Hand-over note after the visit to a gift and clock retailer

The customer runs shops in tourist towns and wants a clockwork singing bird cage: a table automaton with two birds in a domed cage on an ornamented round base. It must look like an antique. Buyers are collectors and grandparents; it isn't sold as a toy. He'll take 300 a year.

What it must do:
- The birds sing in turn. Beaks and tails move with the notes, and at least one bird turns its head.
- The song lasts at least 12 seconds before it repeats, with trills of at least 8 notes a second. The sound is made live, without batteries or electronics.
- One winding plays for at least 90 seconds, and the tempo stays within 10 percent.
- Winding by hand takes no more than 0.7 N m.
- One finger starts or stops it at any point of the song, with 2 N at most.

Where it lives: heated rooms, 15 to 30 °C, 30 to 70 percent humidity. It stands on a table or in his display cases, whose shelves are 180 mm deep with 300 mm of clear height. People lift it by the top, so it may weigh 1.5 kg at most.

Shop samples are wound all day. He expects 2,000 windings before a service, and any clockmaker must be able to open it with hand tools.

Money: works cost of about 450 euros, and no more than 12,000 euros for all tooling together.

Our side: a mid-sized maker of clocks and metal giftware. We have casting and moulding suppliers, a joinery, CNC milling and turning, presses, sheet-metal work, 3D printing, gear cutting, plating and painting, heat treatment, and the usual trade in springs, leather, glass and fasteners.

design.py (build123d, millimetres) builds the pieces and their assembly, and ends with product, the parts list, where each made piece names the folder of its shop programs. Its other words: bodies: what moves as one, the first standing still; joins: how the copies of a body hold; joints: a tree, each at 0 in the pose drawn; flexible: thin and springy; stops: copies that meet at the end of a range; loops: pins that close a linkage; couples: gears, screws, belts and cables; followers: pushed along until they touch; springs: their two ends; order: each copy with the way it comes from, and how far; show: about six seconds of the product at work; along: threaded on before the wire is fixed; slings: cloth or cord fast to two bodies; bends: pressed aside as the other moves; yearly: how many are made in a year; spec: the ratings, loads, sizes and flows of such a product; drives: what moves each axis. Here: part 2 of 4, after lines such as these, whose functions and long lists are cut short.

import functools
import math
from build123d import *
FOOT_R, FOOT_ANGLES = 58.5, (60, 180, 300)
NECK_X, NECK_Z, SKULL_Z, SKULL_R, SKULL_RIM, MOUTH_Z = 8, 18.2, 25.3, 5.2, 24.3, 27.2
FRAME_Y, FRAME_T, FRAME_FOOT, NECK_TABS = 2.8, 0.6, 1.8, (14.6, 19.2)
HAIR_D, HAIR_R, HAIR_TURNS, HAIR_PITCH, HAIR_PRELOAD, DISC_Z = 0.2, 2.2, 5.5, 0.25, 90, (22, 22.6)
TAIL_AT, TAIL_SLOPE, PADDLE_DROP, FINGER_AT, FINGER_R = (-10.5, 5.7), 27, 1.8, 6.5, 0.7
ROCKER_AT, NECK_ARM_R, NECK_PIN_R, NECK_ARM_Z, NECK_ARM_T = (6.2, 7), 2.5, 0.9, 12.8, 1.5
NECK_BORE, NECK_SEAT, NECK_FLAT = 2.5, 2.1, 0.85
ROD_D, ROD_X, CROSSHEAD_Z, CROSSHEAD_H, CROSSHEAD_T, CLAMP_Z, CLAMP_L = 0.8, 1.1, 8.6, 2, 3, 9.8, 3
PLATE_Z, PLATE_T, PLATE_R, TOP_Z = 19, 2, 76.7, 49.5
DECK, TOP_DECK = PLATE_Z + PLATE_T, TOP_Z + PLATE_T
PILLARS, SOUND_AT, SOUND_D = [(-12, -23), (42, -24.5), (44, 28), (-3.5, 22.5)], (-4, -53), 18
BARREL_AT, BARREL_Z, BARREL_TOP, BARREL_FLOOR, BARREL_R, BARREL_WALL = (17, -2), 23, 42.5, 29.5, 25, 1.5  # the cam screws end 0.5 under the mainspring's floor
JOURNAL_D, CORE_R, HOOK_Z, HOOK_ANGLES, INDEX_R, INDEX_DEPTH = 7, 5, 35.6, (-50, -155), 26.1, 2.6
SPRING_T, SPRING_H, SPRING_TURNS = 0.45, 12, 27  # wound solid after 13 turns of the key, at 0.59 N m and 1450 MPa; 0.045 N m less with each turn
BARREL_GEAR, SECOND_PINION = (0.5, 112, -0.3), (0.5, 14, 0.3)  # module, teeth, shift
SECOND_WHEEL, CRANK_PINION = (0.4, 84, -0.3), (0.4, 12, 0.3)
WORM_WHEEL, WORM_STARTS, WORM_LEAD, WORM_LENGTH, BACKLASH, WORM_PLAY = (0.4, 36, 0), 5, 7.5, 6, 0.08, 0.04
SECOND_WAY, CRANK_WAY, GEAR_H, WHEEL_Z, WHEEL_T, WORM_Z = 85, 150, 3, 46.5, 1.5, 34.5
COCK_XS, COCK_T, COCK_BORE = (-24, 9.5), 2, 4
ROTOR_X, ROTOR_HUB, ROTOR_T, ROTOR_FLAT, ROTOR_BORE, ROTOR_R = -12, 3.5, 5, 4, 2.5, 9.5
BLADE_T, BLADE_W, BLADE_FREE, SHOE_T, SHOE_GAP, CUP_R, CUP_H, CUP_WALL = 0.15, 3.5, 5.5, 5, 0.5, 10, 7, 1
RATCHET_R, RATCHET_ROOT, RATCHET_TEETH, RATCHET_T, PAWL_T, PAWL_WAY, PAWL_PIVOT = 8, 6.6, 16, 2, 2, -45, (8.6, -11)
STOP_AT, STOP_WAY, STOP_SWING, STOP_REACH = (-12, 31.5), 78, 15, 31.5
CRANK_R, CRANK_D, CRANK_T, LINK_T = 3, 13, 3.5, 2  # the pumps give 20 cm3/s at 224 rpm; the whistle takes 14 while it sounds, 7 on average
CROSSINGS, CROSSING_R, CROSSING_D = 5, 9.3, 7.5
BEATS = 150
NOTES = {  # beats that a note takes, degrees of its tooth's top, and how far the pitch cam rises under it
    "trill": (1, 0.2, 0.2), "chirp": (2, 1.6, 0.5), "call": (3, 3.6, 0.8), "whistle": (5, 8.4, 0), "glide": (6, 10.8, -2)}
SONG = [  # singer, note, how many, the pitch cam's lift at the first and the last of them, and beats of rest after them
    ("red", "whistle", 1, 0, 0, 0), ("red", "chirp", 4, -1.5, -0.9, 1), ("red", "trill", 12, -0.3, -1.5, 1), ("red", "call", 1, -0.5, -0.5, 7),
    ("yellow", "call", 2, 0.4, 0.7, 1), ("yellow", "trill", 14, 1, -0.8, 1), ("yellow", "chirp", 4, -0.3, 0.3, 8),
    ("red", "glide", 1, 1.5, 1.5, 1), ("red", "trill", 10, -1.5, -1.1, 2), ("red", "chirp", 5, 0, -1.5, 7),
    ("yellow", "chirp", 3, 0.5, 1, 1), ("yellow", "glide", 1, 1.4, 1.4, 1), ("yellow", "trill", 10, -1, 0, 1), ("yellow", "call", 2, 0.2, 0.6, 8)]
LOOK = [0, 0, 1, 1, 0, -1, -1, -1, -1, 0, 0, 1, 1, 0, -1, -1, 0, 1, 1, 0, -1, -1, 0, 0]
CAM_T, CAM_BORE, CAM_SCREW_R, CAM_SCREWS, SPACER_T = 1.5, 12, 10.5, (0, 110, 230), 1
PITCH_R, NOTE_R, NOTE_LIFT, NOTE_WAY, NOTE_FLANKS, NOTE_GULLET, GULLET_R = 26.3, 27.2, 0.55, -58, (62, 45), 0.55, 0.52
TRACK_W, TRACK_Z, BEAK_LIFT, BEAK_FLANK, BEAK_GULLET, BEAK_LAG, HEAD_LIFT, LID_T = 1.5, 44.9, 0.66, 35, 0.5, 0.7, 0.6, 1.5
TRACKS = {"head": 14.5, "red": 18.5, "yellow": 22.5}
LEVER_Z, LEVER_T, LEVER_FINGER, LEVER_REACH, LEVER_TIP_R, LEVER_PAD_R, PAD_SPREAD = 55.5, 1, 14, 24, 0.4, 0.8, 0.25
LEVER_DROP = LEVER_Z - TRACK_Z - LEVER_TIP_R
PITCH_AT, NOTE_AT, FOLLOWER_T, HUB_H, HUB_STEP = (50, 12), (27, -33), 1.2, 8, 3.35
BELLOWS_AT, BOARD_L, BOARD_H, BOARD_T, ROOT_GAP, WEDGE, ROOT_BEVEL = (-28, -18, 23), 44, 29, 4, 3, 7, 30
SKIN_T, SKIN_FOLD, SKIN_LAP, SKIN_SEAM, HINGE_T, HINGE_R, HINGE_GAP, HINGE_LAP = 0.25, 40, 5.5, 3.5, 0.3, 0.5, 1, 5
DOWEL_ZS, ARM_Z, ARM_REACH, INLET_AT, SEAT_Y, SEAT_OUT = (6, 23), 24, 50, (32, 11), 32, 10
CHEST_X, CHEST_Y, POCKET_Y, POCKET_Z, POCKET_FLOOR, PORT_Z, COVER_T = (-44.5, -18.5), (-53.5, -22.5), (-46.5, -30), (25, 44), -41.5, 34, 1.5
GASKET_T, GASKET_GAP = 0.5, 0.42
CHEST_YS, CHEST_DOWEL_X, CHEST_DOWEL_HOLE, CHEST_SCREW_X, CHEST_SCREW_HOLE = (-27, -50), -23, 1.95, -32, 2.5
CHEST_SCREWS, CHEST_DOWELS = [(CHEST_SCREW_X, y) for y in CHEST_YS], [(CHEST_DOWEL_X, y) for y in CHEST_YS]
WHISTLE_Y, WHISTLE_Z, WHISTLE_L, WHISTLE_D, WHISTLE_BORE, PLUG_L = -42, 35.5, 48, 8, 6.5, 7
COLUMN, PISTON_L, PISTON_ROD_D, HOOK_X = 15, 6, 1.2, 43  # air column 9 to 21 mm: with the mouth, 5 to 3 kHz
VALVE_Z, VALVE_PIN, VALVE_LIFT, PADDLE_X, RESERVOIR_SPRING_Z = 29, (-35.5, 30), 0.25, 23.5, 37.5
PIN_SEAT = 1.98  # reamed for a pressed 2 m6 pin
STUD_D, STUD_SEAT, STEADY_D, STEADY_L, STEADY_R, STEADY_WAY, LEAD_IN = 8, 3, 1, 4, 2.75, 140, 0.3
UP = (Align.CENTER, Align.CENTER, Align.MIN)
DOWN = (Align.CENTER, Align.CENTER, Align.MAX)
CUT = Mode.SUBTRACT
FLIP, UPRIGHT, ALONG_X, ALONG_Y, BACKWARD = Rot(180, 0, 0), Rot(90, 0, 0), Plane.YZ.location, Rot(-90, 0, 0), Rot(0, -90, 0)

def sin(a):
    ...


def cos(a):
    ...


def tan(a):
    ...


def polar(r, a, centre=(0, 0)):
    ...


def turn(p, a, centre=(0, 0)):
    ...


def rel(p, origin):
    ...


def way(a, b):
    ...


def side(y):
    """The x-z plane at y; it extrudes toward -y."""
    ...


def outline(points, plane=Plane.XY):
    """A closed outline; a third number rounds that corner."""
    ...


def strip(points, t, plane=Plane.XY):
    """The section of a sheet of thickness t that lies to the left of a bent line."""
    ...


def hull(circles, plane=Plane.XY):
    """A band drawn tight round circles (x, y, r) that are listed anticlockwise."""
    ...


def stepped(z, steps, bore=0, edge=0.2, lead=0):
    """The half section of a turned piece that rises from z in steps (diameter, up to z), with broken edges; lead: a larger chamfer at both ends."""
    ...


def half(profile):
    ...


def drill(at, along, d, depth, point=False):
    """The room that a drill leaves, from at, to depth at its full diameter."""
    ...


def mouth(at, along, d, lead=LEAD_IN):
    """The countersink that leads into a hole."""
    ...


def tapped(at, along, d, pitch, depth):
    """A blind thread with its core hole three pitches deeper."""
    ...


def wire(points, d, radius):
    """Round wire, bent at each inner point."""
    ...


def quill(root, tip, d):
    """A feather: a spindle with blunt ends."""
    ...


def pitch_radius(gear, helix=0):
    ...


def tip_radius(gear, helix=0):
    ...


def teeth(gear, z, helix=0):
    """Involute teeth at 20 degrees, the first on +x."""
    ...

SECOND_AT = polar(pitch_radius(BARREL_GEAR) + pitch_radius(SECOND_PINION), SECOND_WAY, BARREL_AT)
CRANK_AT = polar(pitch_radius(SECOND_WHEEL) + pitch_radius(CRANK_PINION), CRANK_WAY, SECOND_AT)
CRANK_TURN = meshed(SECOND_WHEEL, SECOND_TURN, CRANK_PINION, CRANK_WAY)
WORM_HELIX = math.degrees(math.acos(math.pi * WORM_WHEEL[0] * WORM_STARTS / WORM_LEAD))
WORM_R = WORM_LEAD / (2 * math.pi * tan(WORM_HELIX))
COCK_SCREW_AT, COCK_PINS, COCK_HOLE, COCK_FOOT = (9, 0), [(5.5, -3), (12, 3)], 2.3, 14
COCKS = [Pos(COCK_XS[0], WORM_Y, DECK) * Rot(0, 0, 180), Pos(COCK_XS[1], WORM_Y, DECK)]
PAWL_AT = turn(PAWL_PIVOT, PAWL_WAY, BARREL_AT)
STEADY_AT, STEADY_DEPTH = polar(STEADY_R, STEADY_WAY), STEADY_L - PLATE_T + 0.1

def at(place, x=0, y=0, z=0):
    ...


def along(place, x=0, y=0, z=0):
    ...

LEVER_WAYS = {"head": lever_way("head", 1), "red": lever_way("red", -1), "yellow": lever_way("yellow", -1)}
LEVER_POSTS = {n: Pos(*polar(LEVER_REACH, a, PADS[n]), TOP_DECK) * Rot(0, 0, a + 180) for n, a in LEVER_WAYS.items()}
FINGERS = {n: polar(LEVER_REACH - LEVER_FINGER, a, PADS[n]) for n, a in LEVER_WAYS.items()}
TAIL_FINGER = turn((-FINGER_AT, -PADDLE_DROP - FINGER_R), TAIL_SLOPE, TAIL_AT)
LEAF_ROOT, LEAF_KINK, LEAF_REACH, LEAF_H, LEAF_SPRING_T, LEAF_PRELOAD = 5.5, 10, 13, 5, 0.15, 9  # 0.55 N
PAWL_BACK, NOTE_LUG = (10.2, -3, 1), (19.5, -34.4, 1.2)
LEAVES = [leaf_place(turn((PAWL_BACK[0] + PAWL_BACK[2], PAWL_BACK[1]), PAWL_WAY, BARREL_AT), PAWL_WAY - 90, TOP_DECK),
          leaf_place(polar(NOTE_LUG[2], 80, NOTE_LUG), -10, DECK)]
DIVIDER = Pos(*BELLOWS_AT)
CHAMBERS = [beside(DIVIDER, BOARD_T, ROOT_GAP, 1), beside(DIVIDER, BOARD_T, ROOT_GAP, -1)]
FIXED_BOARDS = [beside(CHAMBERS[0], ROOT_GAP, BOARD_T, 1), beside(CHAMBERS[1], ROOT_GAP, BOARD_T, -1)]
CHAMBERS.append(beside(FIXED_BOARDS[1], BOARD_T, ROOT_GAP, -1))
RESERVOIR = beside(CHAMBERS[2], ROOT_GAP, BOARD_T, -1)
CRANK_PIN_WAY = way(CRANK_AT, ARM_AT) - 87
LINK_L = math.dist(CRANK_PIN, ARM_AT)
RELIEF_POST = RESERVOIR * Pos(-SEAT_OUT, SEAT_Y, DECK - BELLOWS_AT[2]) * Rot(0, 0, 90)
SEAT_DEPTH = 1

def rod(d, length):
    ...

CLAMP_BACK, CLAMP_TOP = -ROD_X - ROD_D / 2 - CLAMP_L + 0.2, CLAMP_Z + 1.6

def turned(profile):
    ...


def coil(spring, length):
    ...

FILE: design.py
def make_bird_frame():
    """A side plate with a foot for the post, two ears for the neck, and a slot that keeps the head rod's hook from turning."""
    t, out = FRAME_T, FRAME_Y + FRAME_T
    foot, low, high, ear = FRAME_FOOT + 2 * t, NECK_TABS[0] + 2 * t, NECK_TABS[1] - t, 2.1
    with BuildPart() as frame:
        extrude(outline([(-3.2, foot), (3.2, foot), (3.2, foot + 0.8), (7.8, 5.8, 1), (7.8, 8.6, 1), (4.3, 11.5), (4.3, low + 0.2), (NECK_X - ear, low + 0.2), (NECK_X - ear, low), (NECK_X + ear, low),
                         (NECK_X + ear, high), (NECK_X - ear, high), (NECK_X - ear, high - 0.6), (3.4, 16.6), (-1, 11), (-12.2, 7, 1), (-12.2, 4, 1), (-3.2, 4)], side(out)), t)
        for x, w, line in ((0, 3.2, [(-3, FRAME_FOOT), (out, FRAME_FOOT, 2 * t), (out, foot + 0.1)]),
                           (NECK_X, ear, [(-ear, NECK_TABS[0]), (out, NECK_TABS[0], 2 * t), (out, low + 0.1)]),
                           (NECK_X, ear, [(out, high - 0.1), (out, NECK_TABS[1] + t, 2 * t), (-3.4, NECK_TABS[1] + t)])):
            extrude(strip(line, t, Plane.YZ.offset(x)), w, both=True)
        fillet(frame.edges().filter_by(Axis.Z).filter_by_position(Axis.Y, -4, -2), 1.8)
        add(drill((0, 0, FRAME_FOOT), (0, 0, 1), 4, 1), mode=CUT)
        add(drill((NECK_X, 0, NECK_TABS[0]), (0, 0, 1), NECK_BORE, 8), mode=CUT)
        add(drill((NECK_X, -HAIR_R, NECK_TABS[1]), (0, 0, 1), 0.4, 1), mode=CUT)
        for x, z in (TAIL_AT, ROCKER_AT):
            add(drill((x, out, z), (0, -1, 0), 1, 1), mode=CUT)
        with BuildSketch(side(out)), Locations((ROD_X, ROCKER_AT[1])):
            SlotOverall(3.8, ROD_D + 0.2, rotation=90)
        extrude(amount=t, mode=CUT)
    return frame.part


def make_crosshead():
    """Carries the beak wire, and lifts the tail with its finger. A set screw clamps it on the beak rod; it is set on the finished movement, before the bird is dressed."""
    low, high, top, back, (x, z) = CROSSHEAD_Z, CROSSHEAD_Z + CROSSHEAD_H, CLAMP_TOP, CLAMP_BACK, TAIL_FINGER
    with BuildPart() as crosshead:
        extrude(outline([(NECK_X + 1.4, low), (NECK_X + 1.4, high), (1.5, high), (0.5, top), (back, top), (back, low - 0.4, 0.5), (-11.8, z + FINGER_R - 0.2, 1), (x, z + FINGER_R - 0.2), (x, z - FINGER_R),
                         (-10.8, z - FINGER_R, 1), (-2.2, low - 0.6), (-0.2, low - 0.6), (0.4, low)], side(0)), CROSSHEAD_T / 2, both=True)
        with Locations((x, 0, z)):
            Cylinder(FINGER_R, CROSSHEAD_T, rotation=(90, 0, 0))
        with Locations((-ROD_X, 0, top), (NECK_X, 0, high)):
            Hole(ROD_D / 2 + 0.025)
        add(tapped((back, 0, CLAMP_Z), (1, 0, 0), 1.6, 0.35, CLAMP_L + 0.4), mode=CUT)
    return crosshead.part


def make_tail_lever():
    t, out = FRAME_T, FRAME_Y - 0.1
    edge = 2 * t - PADDLE_DROP
    with BuildPart() as lever:
        extrude(outline([(1.6, -1.5, 1.2), (1.6, 1.5, 1.2), (-1.5, 1.5), (-5.5, 0.6), (-13, 0.1), (-13, edge), (-4.3, edge), (-3.4, -1.5)], side(out)), t)
        extrude(strip([(-2.2, -PADDLE_DROP), (out, -PADDLE_DROP, 2 * t), (out, edge + 0.1)], t, Plane.YZ.offset(-13)), 7.6)
        add(drill((0, out, 0), (0, -1, 0), 1.3, 1), mode=CUT)
    return lever.part


TAIL_Z, VANE_T, VANE_BARBS = FRAME_T - PADDLE_DROP, 0.3, [(-17, 2.4), (-21, 3.6), (-25, 4.3), (-27.5, 3.6), (-28.6, 2.4), (-29, 0.9)]


def make_tail_feather():
    """The long feather, glued by its quill on the tail lever; about the tail's pivot."""
    edge = [(-8, 1.4), (-13, 1.4), *[p for x, y in VANE_BARBS for p in ((x, y), (x + 4, 0.66 * y))][:-1]]
    with BuildPart() as feather:
        extrude(outline([*edge, (-24, 0), *[(x, -y) for x, y in edge[::-1]]], Plane.XY.offset(TAIL_Z)), VANE_T)
    return feather.part


def make_tail_covert():
    """A tuft of dyed feathers on the long one."""
    z = TAIL_Z + VANE_T
    with BuildPart() as tuft:
        extrude(outline([(-8, -1.4), (-8, 1.4), (-15, 1.9), (-15, -1.9)], Plane.XY.offset(z)), 0.7)
        for k, reach in zip(range(-2, 3), (20.5, 22, 23, 22, 20.5)):
            add(quill((-11.5, 0.55 * k, z + 0.45), (-reach, 1.3 * k, z + 1.3 - 0.35 * abs(k)), 1.9))
        split(bisect_by=Plane.XY.offset(z))
    return tuft.part


def make_bell_crank():
    """One arm lies on the head rod's hook, the other pushes the neck arm."""
    knob = (NECK_X - NECK_PIN_R - 0.6 - ROCKER_AT[0], NECK_ARM_Z + NECK_ARM_T / 2 - ROCKER_AT[1], 0.6)
    reach = ROD_X - ROCKER_AT[0] - 0.9
    with BuildPart() as crank:
        with BuildSketch():
            Circle(1.5)
            add(hull([(0, 0, 1.1), knob]))
            add(outline([(0, -1), (0, 1.4), (reach, 1.4, 0.4), (reach, ROD_D / 2), (reach + 2.2, ROD_D / 2)]))
            Circle(0.65, mode=CUT)
        extrude(amount=FRAME_T)
    return crank.part


def make_neck_arm():
    with BuildSketch() as seat:
        Circle(NECK_SEAT / 2 + 0.025)
        split(bisect_by=side(-NECK_FLAT - 0.025), keep=Keep.BOTTOM)
    with BuildPart() as arm:
        with BuildSketch():
            Circle(1.95)
            with Locations((0, NECK_ARM_R)):
                Circle(NECK_PIN_R)
            add(seat.sketch, mode=CUT)
        extrude(amount=NECK_ARM_T)
    return arm.part


# ================================================================ frame of the movement
PILLAR_H, PILLAR_THREAD = TOP_Z - DECK, 6.5
PILLAR = stepped(-1.7, [(3.97, 0), (5.5, PILLAR_H), (3.97, PILLAR_H + 1.7)], edge=0.1, lead=LEAD_IN)
STOP_T, STOP_W, STOP_FINGER, FINGER_H, BRAKE_SCREW_Z = 1.5, 6, (25, -9.1), 6.6, 4.8
BOTTOM_STUDS, TOP_STUDS = [LEAVES[1], RELIEF_POST], [*LEVER_POSTS.values(), LEAVES[0]]
BOTTOM_STEADY = [*[at(place, *STEADY_AT)[:2] for place in BOTTOM_STUDS], *[at(cock, *p)[:2] for cock in COCKS for p in COCK_PINS]]
BOTTOM_TAPPED = [PITCH_AT, NOTE_AT, STOP_AT, *[at(cock, *COCK_SCREW_AT)[:2] for cock in COCKS]]
TOP_STEADY = [rel(at(place, *STEADY_AT)[:2], BARREL_AT) for place in TOP_STUDS]
TOP_BORES = [((0, 0), 5), *[(rel(p, BARREL_AT), 4) for p in PILLARS], *[(rel(p, BARREL_AT), 2) for p in (SECOND_AT, CRANK_AT)]]
GUIDE_L, GUIDE_W = 6, LEVER_T + 0.2


def make_bottom_plate():
    near, far, edge = STOP_REACH - 2 * STOP_T - 0.3, STOP_REACH + 0.4, STOP_W / 2
    with BuildPart() as plate:
        Cylinder(PLATE_R, PLATE_T, align=UP)
        with Locations(SOUND_AT):
            Hole(SOUND_D / 2)
        with Locations(BARREL_AT):
            Hole(3)
        with Locations(*PILLARS):
            Hole(2)
        with Locations(SECOND_AT, CRANK_AT):
            Hole(1)
        with Locations(*BOTTOM_TAPPED):
            Hole(1)  # M2
        with Locations(*[at(place)[:2] for place in BOTTOM_STUDS]):
            Hole(STUD_SEAT / 2)
        with Locations(*BOTTOM_STEADY):
            Hole(STEADY_D / 2)
        with Locations(*CHEST_DOWELS):
            Hole(PIN_SEAT / 2)
        with Locations(*[polar(FOOT_R, a) for a in FOOT_ANGLES]):
            Hole(1.6)
        with Locations(*CHEST_SCREWS):
            Hole(CHEST_SCREW_HOLE / 2)
        first, mid, last = STOP_WAY, STOP_WAY + STOP_SWING / 2, STOP_WAY + STOP_SWING
        extrude(outline([turn(p, a, STOP_AT) for p, a in (((near, -edge), first), ((far, -edge), first), ((far + 0.2, 0), mid), ((far, edge), last), ((near, edge), last), ((near, 0), mid))]), PLATE_T, mode=CUT)
    return plate.part


def top_plate_blank():
    """Every bore that is lowered onto a shaft or pillar is countersunk from below."""
    with BuildPart() as plate:
        extrude(hull([(*rel(p, BARREL_AT), r) for p, r in ((PILLARS[0], 4.5), (PILLARS[1], 5), (at(LEVER_POSTS["yellow"])[:2], 5), (PILLARS[2], 5), (CRANK_AT, 5), (PILLARS[3], 5))]), PLATE_T)
        for p, d in TOP_BORES:
            with Locations(Pos(*p) * Rot(180, 0, 0)):
                CounterSinkHole(d / 2, d / 2 + LEAD_IN, counter_sink_angle=90)
        with Locations(rel(PAWL_AT, BARREL_AT)):
            Hole(1)  # M2
        with Locations(*[rel(at(place)[:2], BARREL_AT) for place in TOP_STUDS]):
            Hole(STUD_SEAT / 2)
        with Locations(*TOP_STEADY):
            Hole(STEADY_D / 2)
    return plate.part


def finger_guide(name):
    """A slot that keeps a bird lever on its track and under its rod."""
    with BuildSketch() as slot, Locations(rel(FINGERS[name], BARREL_AT)):
        SlotOverall(GUIDE_L, GUIDE_W, rotation=LEVER_WAYS[name])
    return slot.sketch


def make_top_plate():
    with BuildPart() as plate:
        add(top_plate_blank())
        for name in FINGERS:
            extrude(finger_guide(name), PLATE_T, mode=CUT)
    return plate.part


def stud_section(height):
    return stepped(-PLATE_T, [(STUD_SEAT + 0.03, 0), (STUD_D, height)], edge=LEAD_IN)


def stud(height):
    with BuildPart() as piece:
        revolve(half(stud_section(height)))
        add(drill((*STEADY_AT, 0), (0, 0, 1), STEADY_D, STEADY_DEPTH, True), mode=CUT)
    return piece.part


def spring_stud(height, low, face, screw_z):
    """A post with a flat from low up, and an M2 hole across it."""
    with BuildPart() as piece:
        add(stud(height))
        with Locations((0, face - STUD_D / 2, low)):
            Box(STUD_D + 1, STUD_D, height, align=UP, mode=CUT)
        add(drill((0, face, screw_z), (0, 1, 0), 2, STUD_D), mode=CUT)
    return piece.part


def make_pillar():
    with BuildPart() as pillar:
        revolve(half(PILLAR))
        add(tapped((0, 0, -1.7), (0, 0, 1), 2.5, 0.45, PILLAR_THREAD), mode=CUT)
        add(tapped((0, 0, PILLAR_H + 1.7), (0, 0, -1), 2.5, 0.45, PILLAR_THREAD), mode=CUT)
    return pillar.part


def make_sound_mesh():
    with BuildPart() as mesh:
        with BuildSketch():
            Circle(SOUND_D / 2 + 2)
            with Locations(*[p for p in GridLocations(1.8, 1.8, 10, 10).local_locations if p.position.length < SOUND_D / 2 - 0.3]):
                Rectangle(1.3, 1.3, mode=CUT)
        extrude(amount=0.4)
    return mesh.part


# ================================================================ spring motor
GEAR_Z, BARREL_H, LID_SPIGOT = BARREL_TOP - GEAR_H - BARREL_Z, BARREL_TOP - BARREL_Z, 0.8
CAM_STACK, BARREL_WELL = 2 * CAM_T + SPACER_T, BARREL_FLOOR - BARREL_Z
BARREL = [(JOURNAL_D / 2, 0), (CAM_BORE / 2 - 0.32, 0), (CAM_BORE / 2 - 0.02, 0.3), (CAM_BORE / 2 - 0.02, CAM_STACK), (14, CAM_STACK), (14, CAM_STACK + 1), (BARREL_R + BARREL_WALL, CAM_STACK + 1), (BARREL_R + BARREL_WALL, GEAR_Z),
          (tip_radius(BARREL_GEAR) + 0.01, GEAR_Z), (tip_radius(BARREL_GEAR) + 0.01, BARREL_H), (BARREL_R + 0.2, BARREL_H), (BARREL_R, BARREL_H - 0.2), (BARREL_R, BARREL_WELL), (JOURNAL_D / 2, BARREL_WELL)]
TRACK_BLANK = TRACK_Z + HEAD_LIFT + 0.2 - BARREL_TOP
LID = [(JOURNAL_D / 2, -LID_SPIGOT), (BARREL_R - 0.16, -LID_SPIGOT), (BARREL_R + 0.04, 0.2 - LID_SPIGOT), (BARREL_R + 0.04, 0), (27, 0), (27, LID_T), (JOURNAL_D / 2, LID_T)]
KEY_THREAD, KEY_RELIEF, KEY_Z, FLATS_Z, FLATS, ARBOR_END = 5.3, 1.3, PLATE_Z - 0.2, TOP_DECK + 0.1 - DECK, 4, 56.5 - DECK
ARBOR = stepped(KEY_Z - KEY_THREAD - DECK, [(4, KEY_Z - KEY_RELIEF - DECK), (3, KEY_Z - DECK), (5.95, 0), (JOURNAL_D - 0.05, BARREL_FLOOR + 0.05 - DECK), (2 * CORE_R, BARREL_TOP - LID_SPIGOT - 0.05 - DECK),
                                            (JOURNAL_D - 0.05, PILLAR_H - 0.15), (4.95, ARBOR_END)], edge=0.3, lead=0.5)
RATCHET_PIN_Z = TOP_DECK + 0.1 + RATCHET_T + 0.85
KEY_STEM_L, KEY_TAPPED, KEY_SLOT, KEY_WING_T = 14, 6.5, 3.5, 2
KEY_STEM = stepped(-KEY_STEM_L, [(7, 0)], edge=0.4)
HOOK_D, HOOK_NECK, HOOK_HEAD = 2, 2.4, 3.4
HOOK_PLAYS, HOOK_HEAD_T = (0.05, 0.25), 0.4  # the eye needs more play under the head on the barrel's hollow wall than on the arbor
HOOK_STEPS = [[(HOOK_NECK, SPRING_T + play), (HOOK_HEAD, SPRING_T + play + HOOK_HEAD_T)] for play in HOOK_PLAYS]
HOOK_RIVET, HOOK_SHANKS = (3, 0.4), (6, BARREL_WALL + 0.03)
ARBOR_HOOK = stepped(-HOOK_SHANKS[0], [(HOOK_D + 0.02, 0), *HOOK_STEPS[0]], edge=0.1)
BARREL_HOOK = stepped(-HOOK_SHANKS[1] - HOOK_RIVET[1], [(HOOK_RIVET[0], -HOOK_SHANKS[1]), (HOOK_D - 0.03, 0), *HOOK_STEPS[1]], edge=0.1)


def make_barrel():
    with BuildPart() as barrel:
        revolve(half(BARREL))
        with BuildSketch(Plane.XY.offset(GEAR_Z)):  # the gaps between the teeth
            Circle(tip_radius(BARREL_GEAR) + 1)
            add(teeth(BARREL_GEAR, 0), mode=CUT)
        extrude(amount=GEAR_H, mode=CUT)
        for a in CAM_SCREWS:
            add(drill((*polar(CAM_SCREW_R, a), CAM_STACK), (0, 0, 1), 2, 3), mode=CUT)
        add(drill((*polar(BARREL_R + BARREL_WALL, HOOK_ANGLES[1]), HOOK_Z - BARREL_Z), (*polar(-1, HOOK_ANGLES[1]), 0), HOOK_D, 2), mode=CUT)
        add(drill((INDEX_R, 0, BARREL_H), (0, 0, -1), 1, INDEX_DEPTH, True), mode=CUT)
    return barrel.part


def make_barrel_hook():
    """Riveted through the wall; its head keeps the mainspring's outer eye from slipping off."""
    return turned(BARREL_HOOK)


def make_arbor_hook():
    return turned(ARBOR_HOOK)


def score():
    """Each note of the song: singer, kind, the barrel's turn at the start and the end of its tooth's top, and the pitch cam's lift."""
    beat, notes = -NOTES[SONG[0][1]][0] / 2, []
    for singer, kind, count, first, last, rest in SONG:
        beats, top, _ = NOTES[kind]
        for k in range(count):
            middle = (beat + (k + 0.5) * beats) * 360 / BEATS
            notes.append((singer, kind, middle - top / 2, middle + top / 2, first + (last - first) * k / max(count - 1, 1)))
        beat += count * beats + rest
    return notes


def toothed(tops, radius, depth, flanks, flat):
    """Turn and drop of the corners of a cam with these tops; between two, the flanks fall until they reach depth or leave only flat between them."""
    fall, rise = (math.degrees(1 / tan(a) / radius) for a in flanks)
    corners = []
    for (on, off), (onward, _) in zip(tops, [*tops[1:], (tops[0][0] + 360, 0)]):
        drop = min(depth, (onward - off - math.degrees(flat / radius)) / (fall + rise))
        corners += [(on, 0), (off, 0), (off + drop * fall, drop), (onward - drop * rise, drop)]
    return corners


def track_line(name):
    """Angle and height of the corners of a bird cam, anticlockwise. A beak opens for each of its bird's notes, and stays open through a trill."""
    if name == "head":
        marks = [((k - 0.5) * 360 / len(LOOK), HEAD_LIFT * look) for k, look in enumerate(LOOK)]
    else:
        tops = []
        for singer, kind, on, off, _ in score():
            if singer == name and kind == "trill":
                tops.append((tops.pop()[0] if on - tops[-1][1] < 360 / BEATS else on, off))
            elif singer == name:
                tops.append((on + BEAK_LAG, off - BEAK_LAG))
        marks = [(a, BEAK_LIFT / 2 - drop) for a, drop in toothed(tops, TRACKS[name], BEAK_LIFT, (BEAK_FLANK, BEAK_FLANK), BEAK_GULLET)]
    return [(way(BARREL_AT, FINGERS[name]) - a, TRACK_Z - BARREL_TOP + z) for a, z in marks[::-1]]


def make_barrel_lid():
    """The lid carries three crown cams: one for the head, one for each bird's beak and tail."""
    with BuildPart() as lid:
        revolve(half(LID))
        for name, r in TRACKS.items():
            line = track_line(name)
            line.append((line[0][0] + 360, line[0][1]))
            fine = [(a + (b - a) * k / n, z + (w - z) * k / n) for (a, z), (b, w) in zip(line, line[1:]) for n in [math.ceil((b - a) / 16)] for k in range(n)] + line[-1:]
            with BuildPart(mode=Mode.PRIVATE) as crown:
                revolve(half([(r - TRACK_W / 2, 1), (r + TRACK_W / 2, 1), (r + TRACK_W / 2, TRACK_BLANK), (r - TRACK_W / 2, TRACK_BLANK)]))
                for part in (fine[:len(fine) // 2 + 1], fine[len(fine) // 2:]):
                    add(Solid.make_loft([Wire.make_polygon([(*polar(s, a), h) for s, h in ((r - 1.5, z), (r + 1.5, z), (r + 1.5, 5), (r - 1.5, 5))]) for a, z in part], ruled=True), mode=CUT)
            add(crown.part)
        with Locations((INDEX_R, 0)):
            Hole(0.5)
    return lid.part


def make_winding_arbor():
    with BuildPart() as arbor:
        revolve(half(ARBOR))
        with Locations(*[(0, hand * (FLATS / 2 + 1), FLATS_Z) for hand in (-1, 1)]):
            Box(6, 2, 6, align=UP, mode=CUT)
        add(drill((0, -FLATS / 2, RATCHET_PIN_Z - DECK), (0, 1, 0), 1.5, 5), mode=CUT)
        add(drill((*polar(CORE_R, HOOK_ANGLES[0]), HOOK_Z - DECK), (*polar(-1, HOOK_ANGLES[0]), 0), HOOK_D, 11), mode=CUT)
    return arbor.part


def make_mainspring():
    """An eye at each end goes over a hook's head."""
    radius, ends, eye = CORE_R + SPRING_T / 2 + 0.02, (0.6, 0.6), HOOK_HEAD + 0.2
    even = ((BARREL_R - SPRING_T / 2 - 0.02 - radius) / 2 - sum(ends)) / (SPRING_TURNS - 2)
    arcs = [(0, radius, 0)]
    for step in (ends[0], *[even] * (SPRING_TURNS - 2), ends[1]):
        arcs += [(step, arcs[-1][1] + step, 180), (0, arcs[-1][1] + 2 * step, 0)]
    with BuildPart() as spring:
        with BuildSketch():
            with BuildLine():
                for x, r, start in arcs:
                    for hand in (-1, 1):
                        CenterArc((x, 0), r + hand * SPRING_T / 2, start, -180)
                for x in (radius, -arcs[-1][1]):
                    Line((x - SPRING_T / 2, 0), (x + SPRING_T / 2, 0))
            make_face()
        extrude(amount=SPRING_H / 2, both=True)
        add(drill(turn((CORE_R - 0.05, (HOOK_NECK - eye) / 2), HOOK_ANGLES[0]), polar(1, HOOK_ANGLES[0]), eye, 0.65), mode=CUT)
        add(drill(turn((BARREL_R, (eye - HOOK_NECK) / 2), HOOK_ANGLES[1]), polar(-1, HOOK_ANGLES[1]), eye, 0.8), mode=CUT)
    return spring.part


def make_ratchet():
    pitch = 360 / RATCHET_TEETH
    with BuildPart() as ratchet:
        extrude(outline([polar(r, k * pitch + a) for k in range(RATCHET_TEETH) for r, a in ((RATCHET_ROOT, 0), (RATCHET_R, 0), (RATCHET_R, 2))]), RATCHET_T)
        with BuildSketch():
            Circle(2.55)
            Rectangle(6, FLATS + 0.1, mode=Mode.INTERSECT)
        extrude(amount=RATCHET_T, mode=CUT)
    return ratchet.part


def make_pawl():
    with BuildPart() as pawl:
        with BuildSketch():
            Circle(3.6)
            add(outline([rel(p, PAWL_PIVOT) for p in ((RATCHET_ROOT + 0.05, -0.03), (8.4, -5.5), (6.5, -9), (11.4, -10), (10.5, -5), (10.3, -0.03, 1))]))
            with Locations(rel(PAWL_BACK[:2], PAWL_PIVOT)):
                Circle(PAWL_BACK[2])
            Circle(2.05, mode=CUT)
        extrude(amount=PAWL_T)
    return pawl.part


LEAF_LINE = [(-3.5, -LEAF_SPRING_T / 2), (LEAF_ROOT, -LEAF_SPRING_T / 2, 1.5), polar(LEAF_REACH + 0.6, -LEAF_KINK, (LEAF_ROOT, -LEAF_SPRING_T / 2))]
LEAF_Z = 0.8
SPRING_POST = (LEAF_Z + LEAF_H, LEAF_Z, LEAF_SPRING_T / 2, LEAF_Z + LEAF_H / 2)  # height, foot and place of the flat, and height of the screw


def make_leaf_spring():
    with BuildPart() as leaf:
        extrude(strip(LEAF_LINE, LEAF_SPRING_T), LEAF_H)
        add(drill((0, 0, LEAF_H / 2), (0, 1, 0), 2.2, 1), mode=CUT)
    return leaf.part


def make_spring_post():
    return spring_stud(*SPRING_POST)


def make_key_stem():
    with BuildPart() as stem:
        revolve(half(KEY_STEM))
        add(tapped((0, 0, 0), (0, 0, -1), 4, 0.7, KEY_TAPPED), mode=CUT)
        with Locations((0, 0, -KEY_STEM_L)):
            Box(8, KEY_WING_T + 0.1, KEY_SLOT, align=UP, mode=CUT)
    return stem.part


def make_key_wing():
    edge = [(3, -4.5), (16, -7, 5), (16, 7.5, 5), (3.55, 3.5), (3.55, 0)]
    with BuildPart() as wing:
        extrude(outline(edge + [(-x, *rest) for x, *rest in edge[::-1]]), KEY_WING_T / 2, both=True)
    return wing.part


# ================================================================ train and governor
PIVOT_D, SHAKE, WHEEL_BORE = 1.95, 0.15, 3

WHEEL_HUB = [(2 * tip_radius(SECOND_WHEEL), WHEEL_T), (7, TOP_Z - WHEEL_Z - 0.3)]
SECOND_TEETH = (BARREL_TOP - GEAR_H - 0.5 - DECK, WHEEL_Z - DECK)
CRANK_TEETH = (WHEEL_Z - 0.5 - DECK, WHEEL_Z + WHEEL_T + 0.5 - DECK)
WORM_WHEEL_T, CRANK_Z = 2, TOP_DECK + 0.1
WORM_SEAT = WORM_Z - DECK + WORM_WHEEL_T / 2
SECOND_ARBOR = stepped(-PLATE_T, [(PIVOT_D, 0), (5, SECOND_TEETH[0]), (2 * tip_radius(SECOND_PINION), SECOND_TEETH[1]), (WHEEL_BORE + 0.03, PILLAR_H - SHAKE), (PIVOT_D, PILLAR_H + PLATE_T + 0.5)], edge=0.1, lead=0.5)
CRANK_ARBOR = stepped(-PLATE_T, [(PIVOT_D, 0), (3.2, WORM_SEAT - WORM_WHEEL_T), (3.53, WORM_SEAT), (4, CRANK_TEETH[0]), (2 * tip_radius(CRANK_PINION), CRANK_TEETH[1]), (3.2, PILLAR_H - SHAKE),
                                 (PIVOT_D, CRANK_Z + CRANK_T - DECK)], edge=0.1, lead=0.5)
CRANK_FLAT, CRANK_FLAT_WAY, CRANK_FLAT_Z = 0.7, CRANK_PIN_WAY + 180 - CRANK_TURN, CRANK_Z + 0.5 - DECK
WORM_TIP, WORM_ROOT, WORM_FLANK, WORM_GROOVE = WORM_R + WORM_WHEEL[0], WORM_R - 1.25 * WORM_WHEEL[0], 23.5, 0.35
WORM_SHANK, WORM_NECK = 2.4, 2.5
WORM_ENDS, ROTOR_Z = [x - CRANK_AT[0] for x in COCK_XS], ROTOR_X - CRANK_AT[0]
WORM_PIVOT, WORM_BEARING, CUP_SPIGOT, CUP_THREAD, END_SCREW_Z, END_SCREW_L = 1.2, 1.3, 6, 3.6, -2.9, 3
WORM_GROUND = [(WORM_PIVOT, WORM_ENDS[0] + END_SCREW_Z, WORM_ENDS[0] + CUP_WALL + 0.5), (ROTOR_BORE + 0.02, ROTOR_Z, ROTOR_Z + ROTOR_T), (WORM_PIVOT, WORM_ENDS[1] - 0.15, WORM_ENDS[1] + COCK_T)]  # diameter, from, to
CUP = [(WORM_BEARING / 2, -CUP_SPIGOT), (COCK_BORE / 2 - 0.35, -CUP_SPIGOT), (COCK_BORE / 2 - 0.05, 0.3 - CUP_SPIGOT), (COCK_BORE / 2 - 0.05, -COCK_T - 0.3), (COCK_BORE / 2 + 0.015, -COCK_T), (COCK_BORE / 2 + 0.015, 0),
       (CUP_R + CUP_WALL - 0.3, 0), (CUP_R + CUP_WALL, 0.3), (CUP_R + CUP_WALL, CUP_H), (CUP_R + 0.2, CUP_H), (CUP_R, CUP_H - 0.2), (CUP_R, CUP_WALL), (WORM_BEARING / 2, CUP_WALL)]
WORM_BUSH, OIL_SINK = stepped(0, [(COCK_BORE + 0.03, COCK_T), (5, COCK_T + 0.8)], WORM_BEARING, LEAD_IN), 0.6
ROTOR_BLANK = stepped(0, [(10, ROTOR_HUB), (2 * ROTOR_R, ROTOR_T)], ROTOR_BORE)
BLADE_HOLES = (ROTOR_HUB / 2, -BLADE_FREE - SHOE_T / 2)
# The lever's last two degrees bend the brake leaf 0.8: its pad presses on the rotor with 0.8 N, and holds three times what the wound spring gives there
BRAKE_W, BRAKE_Z, PAD_D, PAD_T = 4, 15.5, 3.5, 2
WASHER_T = 0.8
FRICTION_SPRING, FRICTION_SPRING_L = dict(wire=0.9, outer=7, active_coils=2.5, free_length=8.8), HUB_H + 0.1 - STOP_T - WASHER_T  # 35 N: the tab moves with 1.3 N
CRANK_DISC = stepped(0, [(CRANK_D, CRANK_T)], 2)


def pinion_arbor(profile, gear, span):
    with BuildPart() as arbor:
        revolve(half(profile))
        with Locations((0, 0, span[0])):
            Cylinder(10, span[1] - span[0], align=UP, mode=CUT)
        extrude(teeth(gear, span[0]), span[1] - span[0])
    return arbor.part


def make_second_arbor():
    return pinion_arbor(SECOND_ARBOR, SECOND_PINION, SECOND_TEETH)


def make_crank_arbor():
    with BuildPart() as arbor:
        add(pinion_arbor(CRANK_ARBOR, CRANK_PINION, CRANK_TEETH))
        with Locations(Rot(0, 0, CRANK_FLAT_WAY) * Pos(CRANK_FLAT + 1, 0, CRANK_FLAT_Z)):
            Box(2, 3, 5, align=UP, mode=CUT)
    return arbor.part


def make_second_wheel():
    with BuildPart() as wheel:
        extrude(teeth(SECOND_WHEEL, 0), WHEEL_T)
        Cylinder(WHEEL_HUB[1][0] / 2, WHEEL_HUB[1][1], align=UP)
        Hole(WHEEL_BORE / 2)
        with PolarLocations(CROSSING_R, CROSSINGS):
            Hole(CROSSING_D / 2)
    return wheel.part


def make_worm_wheel():
    twist = math.degrees(WORM_WHEEL_T * tan(WORM_HELIX) / pitch_radius(WORM_WHEEL, WORM_HELIX))
    face = (Rot(0, 0, -twist / 2) * teeth(WORM_WHEEL, -WORM_WHEEL_T / 2, WORM_HELIX)).face()
    with BuildPart() as wheel:
        add(Solid.extrude_linear_with_rotation(face, (0, 0, 0), (0, 0, WORM_WHEEL_T), twist))
        Hole(1.75)
    return wheel.part


def worm_section(stock=0):
    """With stock on the diameters that are ground."""
    (tail, start, tail_end), (seat, _, seat_end), (head, shoulder, end) = WORM_GROUND
    return stepped(start, [(tail + stock, tail_end), (2.3, ROTOR_Z), (seat + stock, seat_end), (2 * WORM_TIP, -WORM_LENGTH / 2 - WORM_NECK), (WORM_SHANK, -WORM_LENGTH / 2),
                           (2 * WORM_TIP, WORM_LENGTH / 2), (WORM_SHANK, shoulder), (head + stock, end)], edge=0.1, lead=0.4 + stock / 2)


def make_worm():
    """Five starts, right hand, 33 degrees steep, so that the wheel drives it even dry. Its thrust goes through its point onto the end screw."""
    twist, pitch = 360 * WORM_LENGTH / WORM_LEAD, 360 / WORM_STARTS
    flank = [(r, 360 / WORM_LEAD * (WORM_GROOVE / 2 + (r - WORM_ROOT) * tan(WORM_FLANK))) for r in (WORM_ROOT, (WORM_ROOT + WORM_TIP) / 2, WORM_TIP)]
    with BuildSketch(Plane.XY.offset(-WORM_LENGTH / 2)) as section:
        with BuildLine():
            for k in range(WORM_STARTS):
                a = k * pitch - twist / 2
                CenterArc((0, 0), WORM_ROOT, a - flank[0][1], 2 * flank[0][1])
                CenterArc((0, 0), WORM_TIP, a + flank[2][1], pitch - 2 * flank[2][1])
                for hand in (-1, 1):
                    ThreePointArc(*[polar(r, a + hand * w) for r, w in flank])
        make_face()
    with BuildPart() as worm:
        revolve(half(worm_section()))
        Cylinder(5, WORM_LENGTH, mode=CUT)
        add(Solid.extrude_linear_with_rotation(section.sketch.face(), (0, 0, 0), (0, 0, WORM_LENGTH), twist))
    return worm.part


def make_governor_rotor():
    """Two flats carry the leaves; the brake pad bears on the disc."""
    with BuildPart() as rotor:
        revolve(half(ROTOR_BLANK))
        with Locations(*[(0, hand * (ROTOR_FLAT + 1)) for hand in (-1, 1)]):
            Box(10, 2, ROTOR_HUB, align=UP, mode=CUT)
        add(drill((0, -ROTOR_FLAT, BLADE_HOLES[0]), (0, 1, 0), 1.6, 2 * ROTOR_FLAT), mode=CUT)
    return rotor.part


def make_governor_leaf():
    """Bent out or in a little to set the tempo."""
    with BuildPart() as leaf:
        with BuildSketch():
            with Locations((0, (ROTOR_HUB - BLADE_FREE - SHOE_T) / 2)):
                Rectangle(BLADE_W, ROTOR_HUB + BLADE_FREE + SHOE_T)
            with Locations(*[(0, y) for y in BLADE_HOLES]):
                Circle(0.85, mode=CUT)
        extrude(amount=BLADE_T)
    return leaf.part


def make_governor_shoe():
    with BuildPart() as shoe:
        with BuildSketch() as segment:
            Circle(CUP_R - SHOE_GAP)
            split(bisect_by=side(ROTOR_FLAT + BLADE_T), keep=Keep.BOTTOM)
            fillet(segment.vertices(), 0.8)
        extrude(amount=SHOE_T)
        add(drill((0, ROTOR_FLAT + BLADE_T, SHOE_T / 2), (0, 1, 0), 1.6, CUP_R), mode=CUT)
    return shoe.part


def make_governor_cup():
    """It is the worm's bearing too, so that the shoes run true in it; its spigot takes the end screw."""
    with BuildPart() as cup:
        revolve(half(CUP))
        add(tapped((0, 0, -CUP_SPIGOT), (0, 0, 1), 2, 0.4, CUP_THREAD), mode=CUT)
    return cup.part


def make_worm_bush():
    with BuildPart() as bush:
        revolve(half(WORM_BUSH))
        add(mouth((0, 0, WORM_BUSH[-1][1]), (0, 0, -1), WORM_BEARING, OIL_SINK), mode=CUT)
    return bush.part


def make_worm_cock():
    """Two steady pins set it on the plate."""
    height = WORM_Z - DECK
    with BuildPart() as cock:
        extrude(strip([(0, height + 5), (0, 0, 2 * COCK_T), (COCK_FOOT, 0)], COCK_T, side(0)), 5, both=True)
        extrude(outline([(-5, -1), (5, -1), (5, 5), (4, height + 4.5, 3.5), (-4, height + 4.5, 3.5), (-5, 5)], Plane.YZ), COCK_FOOT + 1, both=True, mode=Mode.INTERSECT)
        add(drill((0, 0, height), (1, 0, 0), COCK_BORE, COCK_T + 1), mode=CUT)
        with Locations(COCK_SCREW_AT):
            Hole(COCK_HOLE / 2)
        with Locations(*COCK_PINS):
            Hole(STEADY_D / 2)
    return cock.part


def make_stop_lever():
    """Its tab hangs under the rim; its finger carries the brake leaf."""
    t, w, (x, y) = STOP_T, STOP_W / 2, STOP_FINGER
    with BuildPart() as lever:
        Cylinder(4.5, t, align=UP)
        extrude(strip([(0, 0), (STOP_REACH - t, 0, t), (STOP_REACH - t, -14)], t, side(0)), w, both=True)
        fillet(lever.edges().filter_by(Axis.X).group_by(Axis.Z)[0], 1.5)
        extrude(strip([(y, FINGER_H), (y, 0, 2 * t), (0, 0)], t, Plane.YZ.offset(x)), BRAKE_W / 2, both=True)
        Hole(2)
        add(drill((x, y, BRAKE_SCREW_Z), (0, 1, 0), 1.6, t + 0.1), mode=CUT)
    return lever.part


def make_brake_leaf():
    with BuildPart() as leaf:
        extrude(outline([(-BRAKE_W / 2, 2 * STOP_T), (BRAKE_W / 2, 2 * STOP_T), (BRAKE_W / 2, BRAKE_Z + 2, 1.5), (-BRAKE_W / 2, BRAKE_Z + 2, 1.5)]), BLADE_T)
        with Locations((0, BRAKE_SCREW_Z)):
            Hole(0.85)
    return leaf.part


def make_brake_pad():
    return rod(PAD_D, PAD_T)


def make_friction_spring():
    return coil(FRICTION_SPRING, FRICTION_SPRING_L)


def sleeve(shoulder, height):
    return stepped(0, [(3.95, shoulder), (8, height)], 2.2)


SLEEVE_HS = (3, 10)  # each screw ends flush with its plate
SHORT_SLEEVE, LONG_SLEEVE = sleeve(PAWL_T + 0.1, SLEEVE_HS[0]), sleeve(HUB_H + 0.1, SLEEVE_HS[1])


def make_short_sleeve():
    return turned(SHORT_SLEEVE)


def make_long_sleeve():
    return turned(LONG_SLEEVE)


def make_crank():
    with BuildPart() as crank:
        revolve(half(CRANK_DISC))
        with Locations((CRANK_R, 0)):
            Hole(1)
        add(drill((-CRANK_D / 2, 0, CRANK_T / 2), (1, 0, 0), 2, CRANK_D / 2), mode=CUT)
    return crank.part


def make_pump_link():
    with BuildPart() as link:
        extrude(hull([(0, 0, 3.75), (LINK_L, 0, 2.75)]), LINK_T)
        Hole(2)
        with Locations((LINK_L, 0)):
            Hole(1.05)
    return link.part


# ================================================================ cams and followers
HUB = stepped(0, [(5.45, HUB_STEP), (7, HUB_H)], 4)
LEVER_POST_H = LEVER_Z + 2.5 - TOP_DECK
LEVER_SLOT, LEVER_SLOT_Z = LEVER_T + 0.1, 1.5
PITCH_NOSE, NOTE_NOSE = [(*polar(cam + r, a, BARREL_AT), r) for cam, a, r in ((PITCH_R, 0, 0.3), (NOTE_R, NOTE_WAY, 0.15))]


def song_cam(corners):
    """A disc through corners (radius, angle, clockwise) with rounded gullets, on the barrel's spigot and screws."""
    ring = [(corners[-1][0], corners[-1][1] + 360), *corners, (corners[0][0], corners[0][1] - 360)]
    marks = []
    for before, (r, a), after in zip(ring, ring[1:], ring[2:]):
        corner = Vector(polar(r, a))
        u, v = [(Vector(polar(r + (s - r) * share, a + (b - a) * share)) - corner).normalized() for s, b in (before, after) for share in [0.01 if abs(b - a) > 3 else 1]]
        opening = u.get_angle(v) / 2
        if (u + v).dot(corner) > 0 and opening < 87:
            marks.append([corner + u * GULLET_R / tan(opening), corner + (u + v).normalized() * GULLET_R * (1 / sin(opening) - 1), corner + v * GULLET_R / tan(opening)])
        else:
            marks.append([corner])
    with BuildPart() as cam:
        with BuildSketch():
            with BuildLine():
                for mark, onward, (r, a), (s, b) in zip(marks, marks[1:] + marks, ring[1:], ring[2:]):
                    if len(mark) > 1:
                        ThreePointArc(*mark)
                    if a - b > 3:
                        ThreePointArc(mark[-1], polar((r + s) / 2, (a + b) / 2), onward[0])
                    else:
                        Line(mark[-1], onward[0])
            make_face()
            Circle(CAM_BORE / 2, mode=CUT)
            with Locations(*[polar(CAM_SCREW_R, a) for a in CAM_SCREWS]):
                Circle(1.1, mode=CUT)
        extrude(amount=CAM_T)
    return cam.part


def make_pitch_cam():
    """It draws the piston out under a trill, chirp or call, holds it under a whistle, and lets it spring back under a glide."""
    ring_on = 0.65  # a note sounds so many degrees before and after its tooth's top
    return song_cam([(PITCH_R + lift + rise, -a) for _, kind, on, off, lift in score() for a, rise in ((on - ring_on, 0), (off + ring_on, NOTES[kind][2]))])


def make_note_cam():
    """One tooth for each note, ten a second in a trill."""
    return song_cam([(NOTE_R - drop, NOTE_WAY - a) for a, drop in toothed([note[2:4] for note in score()], NOTE_R, NOTE_LIFT, NOTE_FLANKS, NOTE_GULLET)])


def make_cam_spacer():
    with BuildPart() as spacer:
        Cylinder(14, SPACER_T, align=UP)
        Hole(CAM_BORE / 2 + 0.1)
        with Locations(*[polar(CAM_SCREW_R, a) for a in CAM_SCREWS]):
            Hole(1.2)
    return spacer.part


def make_follower_hub():
    return turned(HUB)


def make_pitch_lever():
    """Its nose rides on the pitch cam; the piston's hook lies in the fork at its end, which keeps it from swinging off."""
    knee, (x, y), jaw = (2, -40, 2), rel((HOOK_X - PISTON_ROD_D / 2 - 1.5, WHISTLE_Y - 0.3), PITCH_AT), 3.2
    with BuildPart() as lever:
        with BuildSketch():
            Circle(4.5)
            for pair in ([(0, 0, 3), knee], [(*knee[:2], 1.9), (x, y + 5.5, 1.5)], [(x, y + 5.5, 1.5), (x, y - jaw, 1.5)], [rel(PITCH_NOSE, PITCH_AT), (0.7, PITCH_NOSE[1] - PITCH_AT[1], 2.2)]):
                add(hull(pair))
            with Locations((x + 1.8, y - jaw), (x + 1.8, y + jaw)):
                SlotOverall(4.6, 1.6)
            Circle(2.75, mode=CUT)
        extrude(amount=FOLLOWER_T)
    return lever.part


def make_note_lever():
    t, elbow, heel = FOLLOWER_T, rel(polar(NOTE_R + 4, NOTE_WAY - 0.8, BARREL_AT), NOTE_AT), rel((NOTE_LUG[0], NOTE_LUG[1] - 1.9), NOTE_AT)
    face, y = PADDLE_X - NOTE_AT[0], WHISTLE_Y - NOTE_AT[1]
    with BuildPart() as lever:
        with BuildSketch():
            Circle(4.5)
            for pair in ([(0, 0, 3), (*elbow, 2)], [rel(NOTE_NOSE, NOTE_AT), (*elbow, 1.7)], [(0, 0, 2), (*heel, 1.4)], [rel(NOTE_LUG, NOTE_AT), (*heel, 1.3)]):
                add(hull(pair))
            add(outline([(face + 2 * t + 0.8, 0), (face + 2 * t + 0.8, y - 2.5), (3, y - 2.5, 1.5), (3, 0)]))
        extrude(amount=t)
        extrude(strip([(face, 4.9), (face, 0, 2 * t), (1, 0)], t, side(y)), 2.5, both=True)
        Hole(2.75)
    return lever.part


def make_bird_lever():
    """Its finger rides on a crown cam, its end lifts a bird's rod."""
    with BuildPart() as lever:
        with BuildSketch():
            add(hull([(0, 0, 2.2), (LEVER_REACH - 0.6, -1, 0.9)]))
            add(hull([(LEVER_REACH - 0.6, -0.9, 0.7), (LEVER_REACH, 0, LEVER_PAD_R)]))
            add(hull([(LEVER_FINGER, -0.8, 2), (LEVER_FINGER, -LEVER_DROP, LEVER_TIP_R)]))
            Circle(1.05, mode=CUT)
        extrude(amount=LEVER_T / 2, both=True)
    return lever.part


def make_lever_post():
    """The pin is tight in one cheek only, so that pressing it in doesn't close the slot."""
    with BuildPart() as fork:
        add(stud(LEVER_POST_H))
        with Locations((0, 0, LEVER_SLOT_Z)):
            Box(STUD_D + 1, LEVER_SLOT, LEVER_POST_H, align=UP, mode=CUT)
        for d, depth in ((PIN_SEAT, STUD_D + 1), (2.05, STUD_D / 2)):
            add(drill((0, -STUD_D / 2, LEVER_Z - TOP_DECK), (0, 1, 0), d, depth), mode=CUT)
    return fork.part


# ================================================================ bellows and whistle
ARM_D, ARM_BEND, ARM_DEPTH, DOWEL_HOLE, DOWEL_DEPTH = 2, 3, 10, 2.05, 5.3
PUMP_ARM = [(0, BOARD_L - ARM_DEPTH, ARM_Z), (0, ARM_REACH, ARM_Z), (0, ARM_REACH, ARM_Z + 11.5)]
ARM_FLAT_L, ARM_FLAT_DEPTH = 6, 0.4  # epoxy fills this flat, and keys the arm against turning and pulling out
ARM_FLAT_Y, ARM_FLAT_Z = BOARD_L - ARM_DEPTH / 2, ARM_Z - ARM_D / 2 + ARM_FLAT_DEPTH
FLAP, FLAP_T, FACING_T = (9, 5), 0.2, 0.5
RESERVOIR_SPRING, RESERVOIR_SPRING_L = dict(wire=0.3, outer=5, active_coils=12, free_length=22), SEAT_OUT - BOARD_T / 2 + SEAT_DEPTH  # 0.85 to 1.1 kPa from empty to full
SEAT_Z, SEAT_D = RESERVOIR_SPRING_Z - BELLOWS_AT[2], 5.5
RELIEF_GAP, RELIEF_SCREW_L = 1.4, 16  # the screw is set to lift the flap when the reservoir has opened 2.6 degrees
RELIEF_STUD = (RESERVOIR_SPRING_Z - DECK + 3.5, RESERVOIR_SPRING_Z - DECK - 3.5, 0, RESERVOIR_SPRING_Z - DECK)
GAP_END, GAP_L = ROOT_GAP / 2 + BOARD_L * sin(WEDGE / 2), BOARD_L * cos(WEDGE / 2)
SEAM = DIVIDER.inverse() * FIXED_BOARDS[1] * Pos(BOARD_T / 2 - SKIN_SEAM, 0)  # where the pump skin ends, on the edge of the second fixed board


def board(root=0, bevel=0):
    """A moving board stands clear of the chest, and is bevelled away from its hinge."""
    with BuildPart() as piece:
        extrude(outline([(BOARD_T / 2, root), (BOARD_T / 2, BOARD_L), (-BOARD_T / 2, BOARD_L), (-BOARD_T / 2, root + BOARD_T * tan(bevel))]), BOARD_H)
    return piece.part


def make_fixed_board():
    with BuildPart() as piece:
        add(board())
        for z in DOWEL_ZS:
            add(drill((0, 0, z), (0, 1, 0), DOWEL_HOLE, DOWEL_DEPTH, True), mode=CUT)
    return piece.part


def make_pump_board():
    """The divider between the two pumps; air enters at its free end and leaves under a flap on either face."""
    y, z = INLET_AT
    with BuildPart() as piece:
        add(board(HINGE_GAP, ROOT_BEVEL))
        add(drill((0, BOARD_L, z), (0, -1, 0), 2, BOARD_L - y), mode=CUT)
        add(drill((-BOARD_T / 2, y, z), (1, 0, 0), 3, BOARD_T + 1), mode=CUT)
        add(drill((0, BOARD_L, ARM_Z), (0, -1, 0), ARM_D + 0.05, ARM_DEPTH + 0.2, True), mode=CUT)
    return piece.part


def make_reservoir_board():
    """When the reservoir is full, the relief screw reaches through the hole and lifts the relief flap."""
    with BuildPart() as piece:
        add(board(HINGE_GAP, ROOT_BEVEL))
        add(drill((-BOARD_T / 2, SEAT_Y, SEAT_Z), (1, 0, 0), 3.5, BOARD_T + 1), mode=CUT)
        add(drill((-BOARD_T / 2, SEAT_Y, SEAT_Z), (1, 0, 0), SEAT_D, SEAT_DEPTH), mode=CUT)
    return piece.part


def make_board_hinge():
    """A folded strip of skin, glued flat on the chest and on the board's face: it bends in the fold only, and seals the root."""
    x = BOARD_T / 2 + HINGE_T
    with BuildPart() as hinge:
        extrude(strip([(-BOARD_T / 2, 0), (x, 0, HINGE_R + HINGE_T), (x, HINGE_GAP + HINGE_LAP)], HINGE_T), BOARD_H)
    return hinge.part


def make_relief_post():
    return spring_stud(*RELIEF_STUD)


def make_valve_flap():
    """Split skin, glued at its far end only, so that air lifts the other end off the port."""
    with BuildPart() as flap:
        with BuildSketch(), Locations((FLAP[1] / 2 - FLAP[0] / 2, 0)):
            RectangleRounded(*FLAP, 1)
        extrude(amount=FLAP_T)
    return flap.part


def bellows_plan(out=0, wide=0):
    """The four boards and the lap on the chest, seen from above the divider's root; out lengthens the boards, wide widens the outer two."""
    boards = [DIVIDER.inverse() * place for place in (FIXED_BOARDS[0], DIVIDER, FIXED_BOARDS[1], RESERVOIR)]
    ends = [at(place, hand * BOARD_T / 2, BOARD_L + out)[:2] for place in boards for hand in (1, -1)]
    right, left = at(boards[0], BOARD_T / 2 + wide)[:2], at(boards[-1], -BOARD_T / 2 - wide)[:2]
    ends[0], ends[-1] = at(boards[0], BOARD_T / 2 + wide, BOARD_L + out)[:2], at(boards[-1], -BOARD_T / 2 - wide, BOARD_L + out)[:2]
    return [(right[0], -SKIN_LAP - wide), right, *ends, left, (left[0], -SKIN_LAP - wide)]


def bellows_form(out, wide=0):
    """What the skin wraps, grown by out: each chamber has a fold in its top, its bottom and its end."""
    depth, lift = (GAP_END - 0.2) / tan(SKIN_FOLD), out / sin(SKIN_FOLD)
    vee = [(0, lift), polar(depth + 3, 90 - SKIN_FOLD, (0, lift)), polar(depth + 3, 90 + SKIN_FOLD, (0, lift))]
    with BuildPart() as form:
        extrude(outline(bellows_plan(out, wide), Plane.XY.offset(-out)), BOARD_H + 2 * out)
        for chamber in CHAMBERS:
            middle = DIVIDER.inverse() * chamber * Pos(0, 0, BOARD_H / 2)
            for flip in (0, 180):
                place = middle * Rot(0, flip, 0) * Pos(0, 0, BOARD_H / 2)
                extrude(outline(vee, Plane(place * Plane.XZ.location)), BOARD_L + 3, dir=along(place, 0, GAP_L, -depth), mode=CUT)
            extrude(outline(vee, Plane(middle * Pos(0, GAP_L - depth))), BOARD_H, both=True, mode=CUT)
    return form.part


def make_pump_skin():
    """One pleated skin goes round both pumps, glued flat over the edges of their three boards and onto the chest."""
    with BuildPart() as skin:
        add(bellows_form(SKIN_T))
        add(bellows_form(0, 0.5), mode=CUT)
        split(bisect_by=Plane(SEAM * ALONG_X))
        for z in (INLET_AT[1], ARM_Z):
            add(drill((0, BOARD_L, z), (0, 1, 0), ARM_D + 0.05, 1), mode=CUT)
    return skin.part


def reservoir_form(out, wide=0):
    """The reservoir's side of the bellows, with a step up onto the pump skin."""
    rise, edge = out + SKIN_T, SKIN_SEAM + wide
    with BuildPart() as form:
        add(bellows_form(out, wide))
        extrude(outline([(-out, -2 * SKIN_LAP), (edge, -2 * SKIN_LAP), (edge, BOARD_L + rise), (-out, BOARD_L + rise)], Plane(SEAM * Pos(0, 0, -rise))), BOARD_H + 2 * rise)
        split(bisect_by=Plane(SEAM * Pos(edge, 0) * ALONG_X), keep=Keep.BOTTOM)
        split(bisect_by=side(-SKIN_LAP - wide), keep=Keep.BOTTOM)
    return form.part


def make_reservoir_skin():
    """Glued over the edge of its board and onto the chest; on the fixed board it laps the pump skin."""
    with BuildPart() as skin:
        add(reservoir_form(SKIN_T))
        add(reservoir_form(0, 0.5), mode=CUT)
    return skin.part


def make_pump_arm():
    with BuildPart() as arm:
        add(wire(PUMP_ARM, ARM_D, ARM_BEND))
        with Locations((0, ARM_FLAT_Y, ARM_FLAT_Z)):
            Box(ARM_D, ARM_FLAT_L, ARM_D, align=DOWN, mode=CUT)
    return arm.part


def make_reservoir_spring():
    return coil(RESERVOIR_SPRING, RESERVOIR_SPRING_L)


CHEST = Pos(CHEST_X[1], WHISTLE_Y, WHISTLE_Z)
CHEST_TOP, POCKET_R, CHEST_FACE, REBATE_Y = BELLOWS_AT[2] + BOARD_H, 3.2, CHEST_X[1] - GASKET_GAP, BELLOWS_AT[1] - SKIN_LAP - 0.5
CHEST_EDGE = [rel(p, at(CHEST)) for p in [(CHEST_X[0], CHEST_Y[1]), (CHEST_X[0], CHEST_Y[0], 8), (CHEST_FACE, CHEST_Y[0]), (CHEST_FACE, CHEST_Y[1]),
                                          *[at(b, hand * BOARD_T / 2)[:2] for b in (FIXED_BOARDS[0], DIVIDER, FIXED_BOARDS[1], RESERVOIR) for hand in (1, -1)]]]
COVER_EDGE = [(y - WHISTLE_Y, z - WHISTLE_Z, 1) for y, z in ((CHEST_Y[0], DECK + 0.5), (CHEST_Y[1], DECK + 0.5), (CHEST_Y[1], CHEST_TOP), (CHEST_Y[0], CHEST_TOP))]
WHISTLE_AT = (WHISTLE_Y, WHISTLE_Z)
POCKET = [(*rel(p, WHISTLE_AT), POCKET_R) for p in ((POCKET_Y[0], POCKET_Z[0]), (POCKET_Y[1], POCKET_Z[0]), (POCKET_Y[1], POCKET_Z[1]), (POCKET_Y[0], POCKET_Z[1]))]
VALVE_ROD_AT, VALVE_ROD_D, VALVE_T = (0, VALVE_Z - WHISTLE_Z), 1.6, 0.8
VALVE_X = CHEST_X[1] - VALVE_LIFT - FACING_T - VALVE_T
# The cap is screwed along the rod on the finished movement until the valve shuts between the teeth of a trill, and locked with lacquer
VALVE_CAP_L, VALVE_SOCKET, VALVE_SET, VALVE_THREAD, GUIDE_X = 6.5, 4.2, 3.3, 5, 31
VALVE_CAP = stepped(0, [(3.2, VALVE_CAP_L)])
VALVE_ROD_L = PADDLE_X - VALVE_SET - POCKET_FLOOR - 3
VALVE_SPRING, VALVE_SPRING_L = dict(wire=0.25, outer=2.8, active_coils=24, free_length=27), VALVE_X - POCKET_FLOOR
WHISTLE = stepped(0, [(WHISTLE_D, WHISTLE_L)], WHISTLE_BORE)
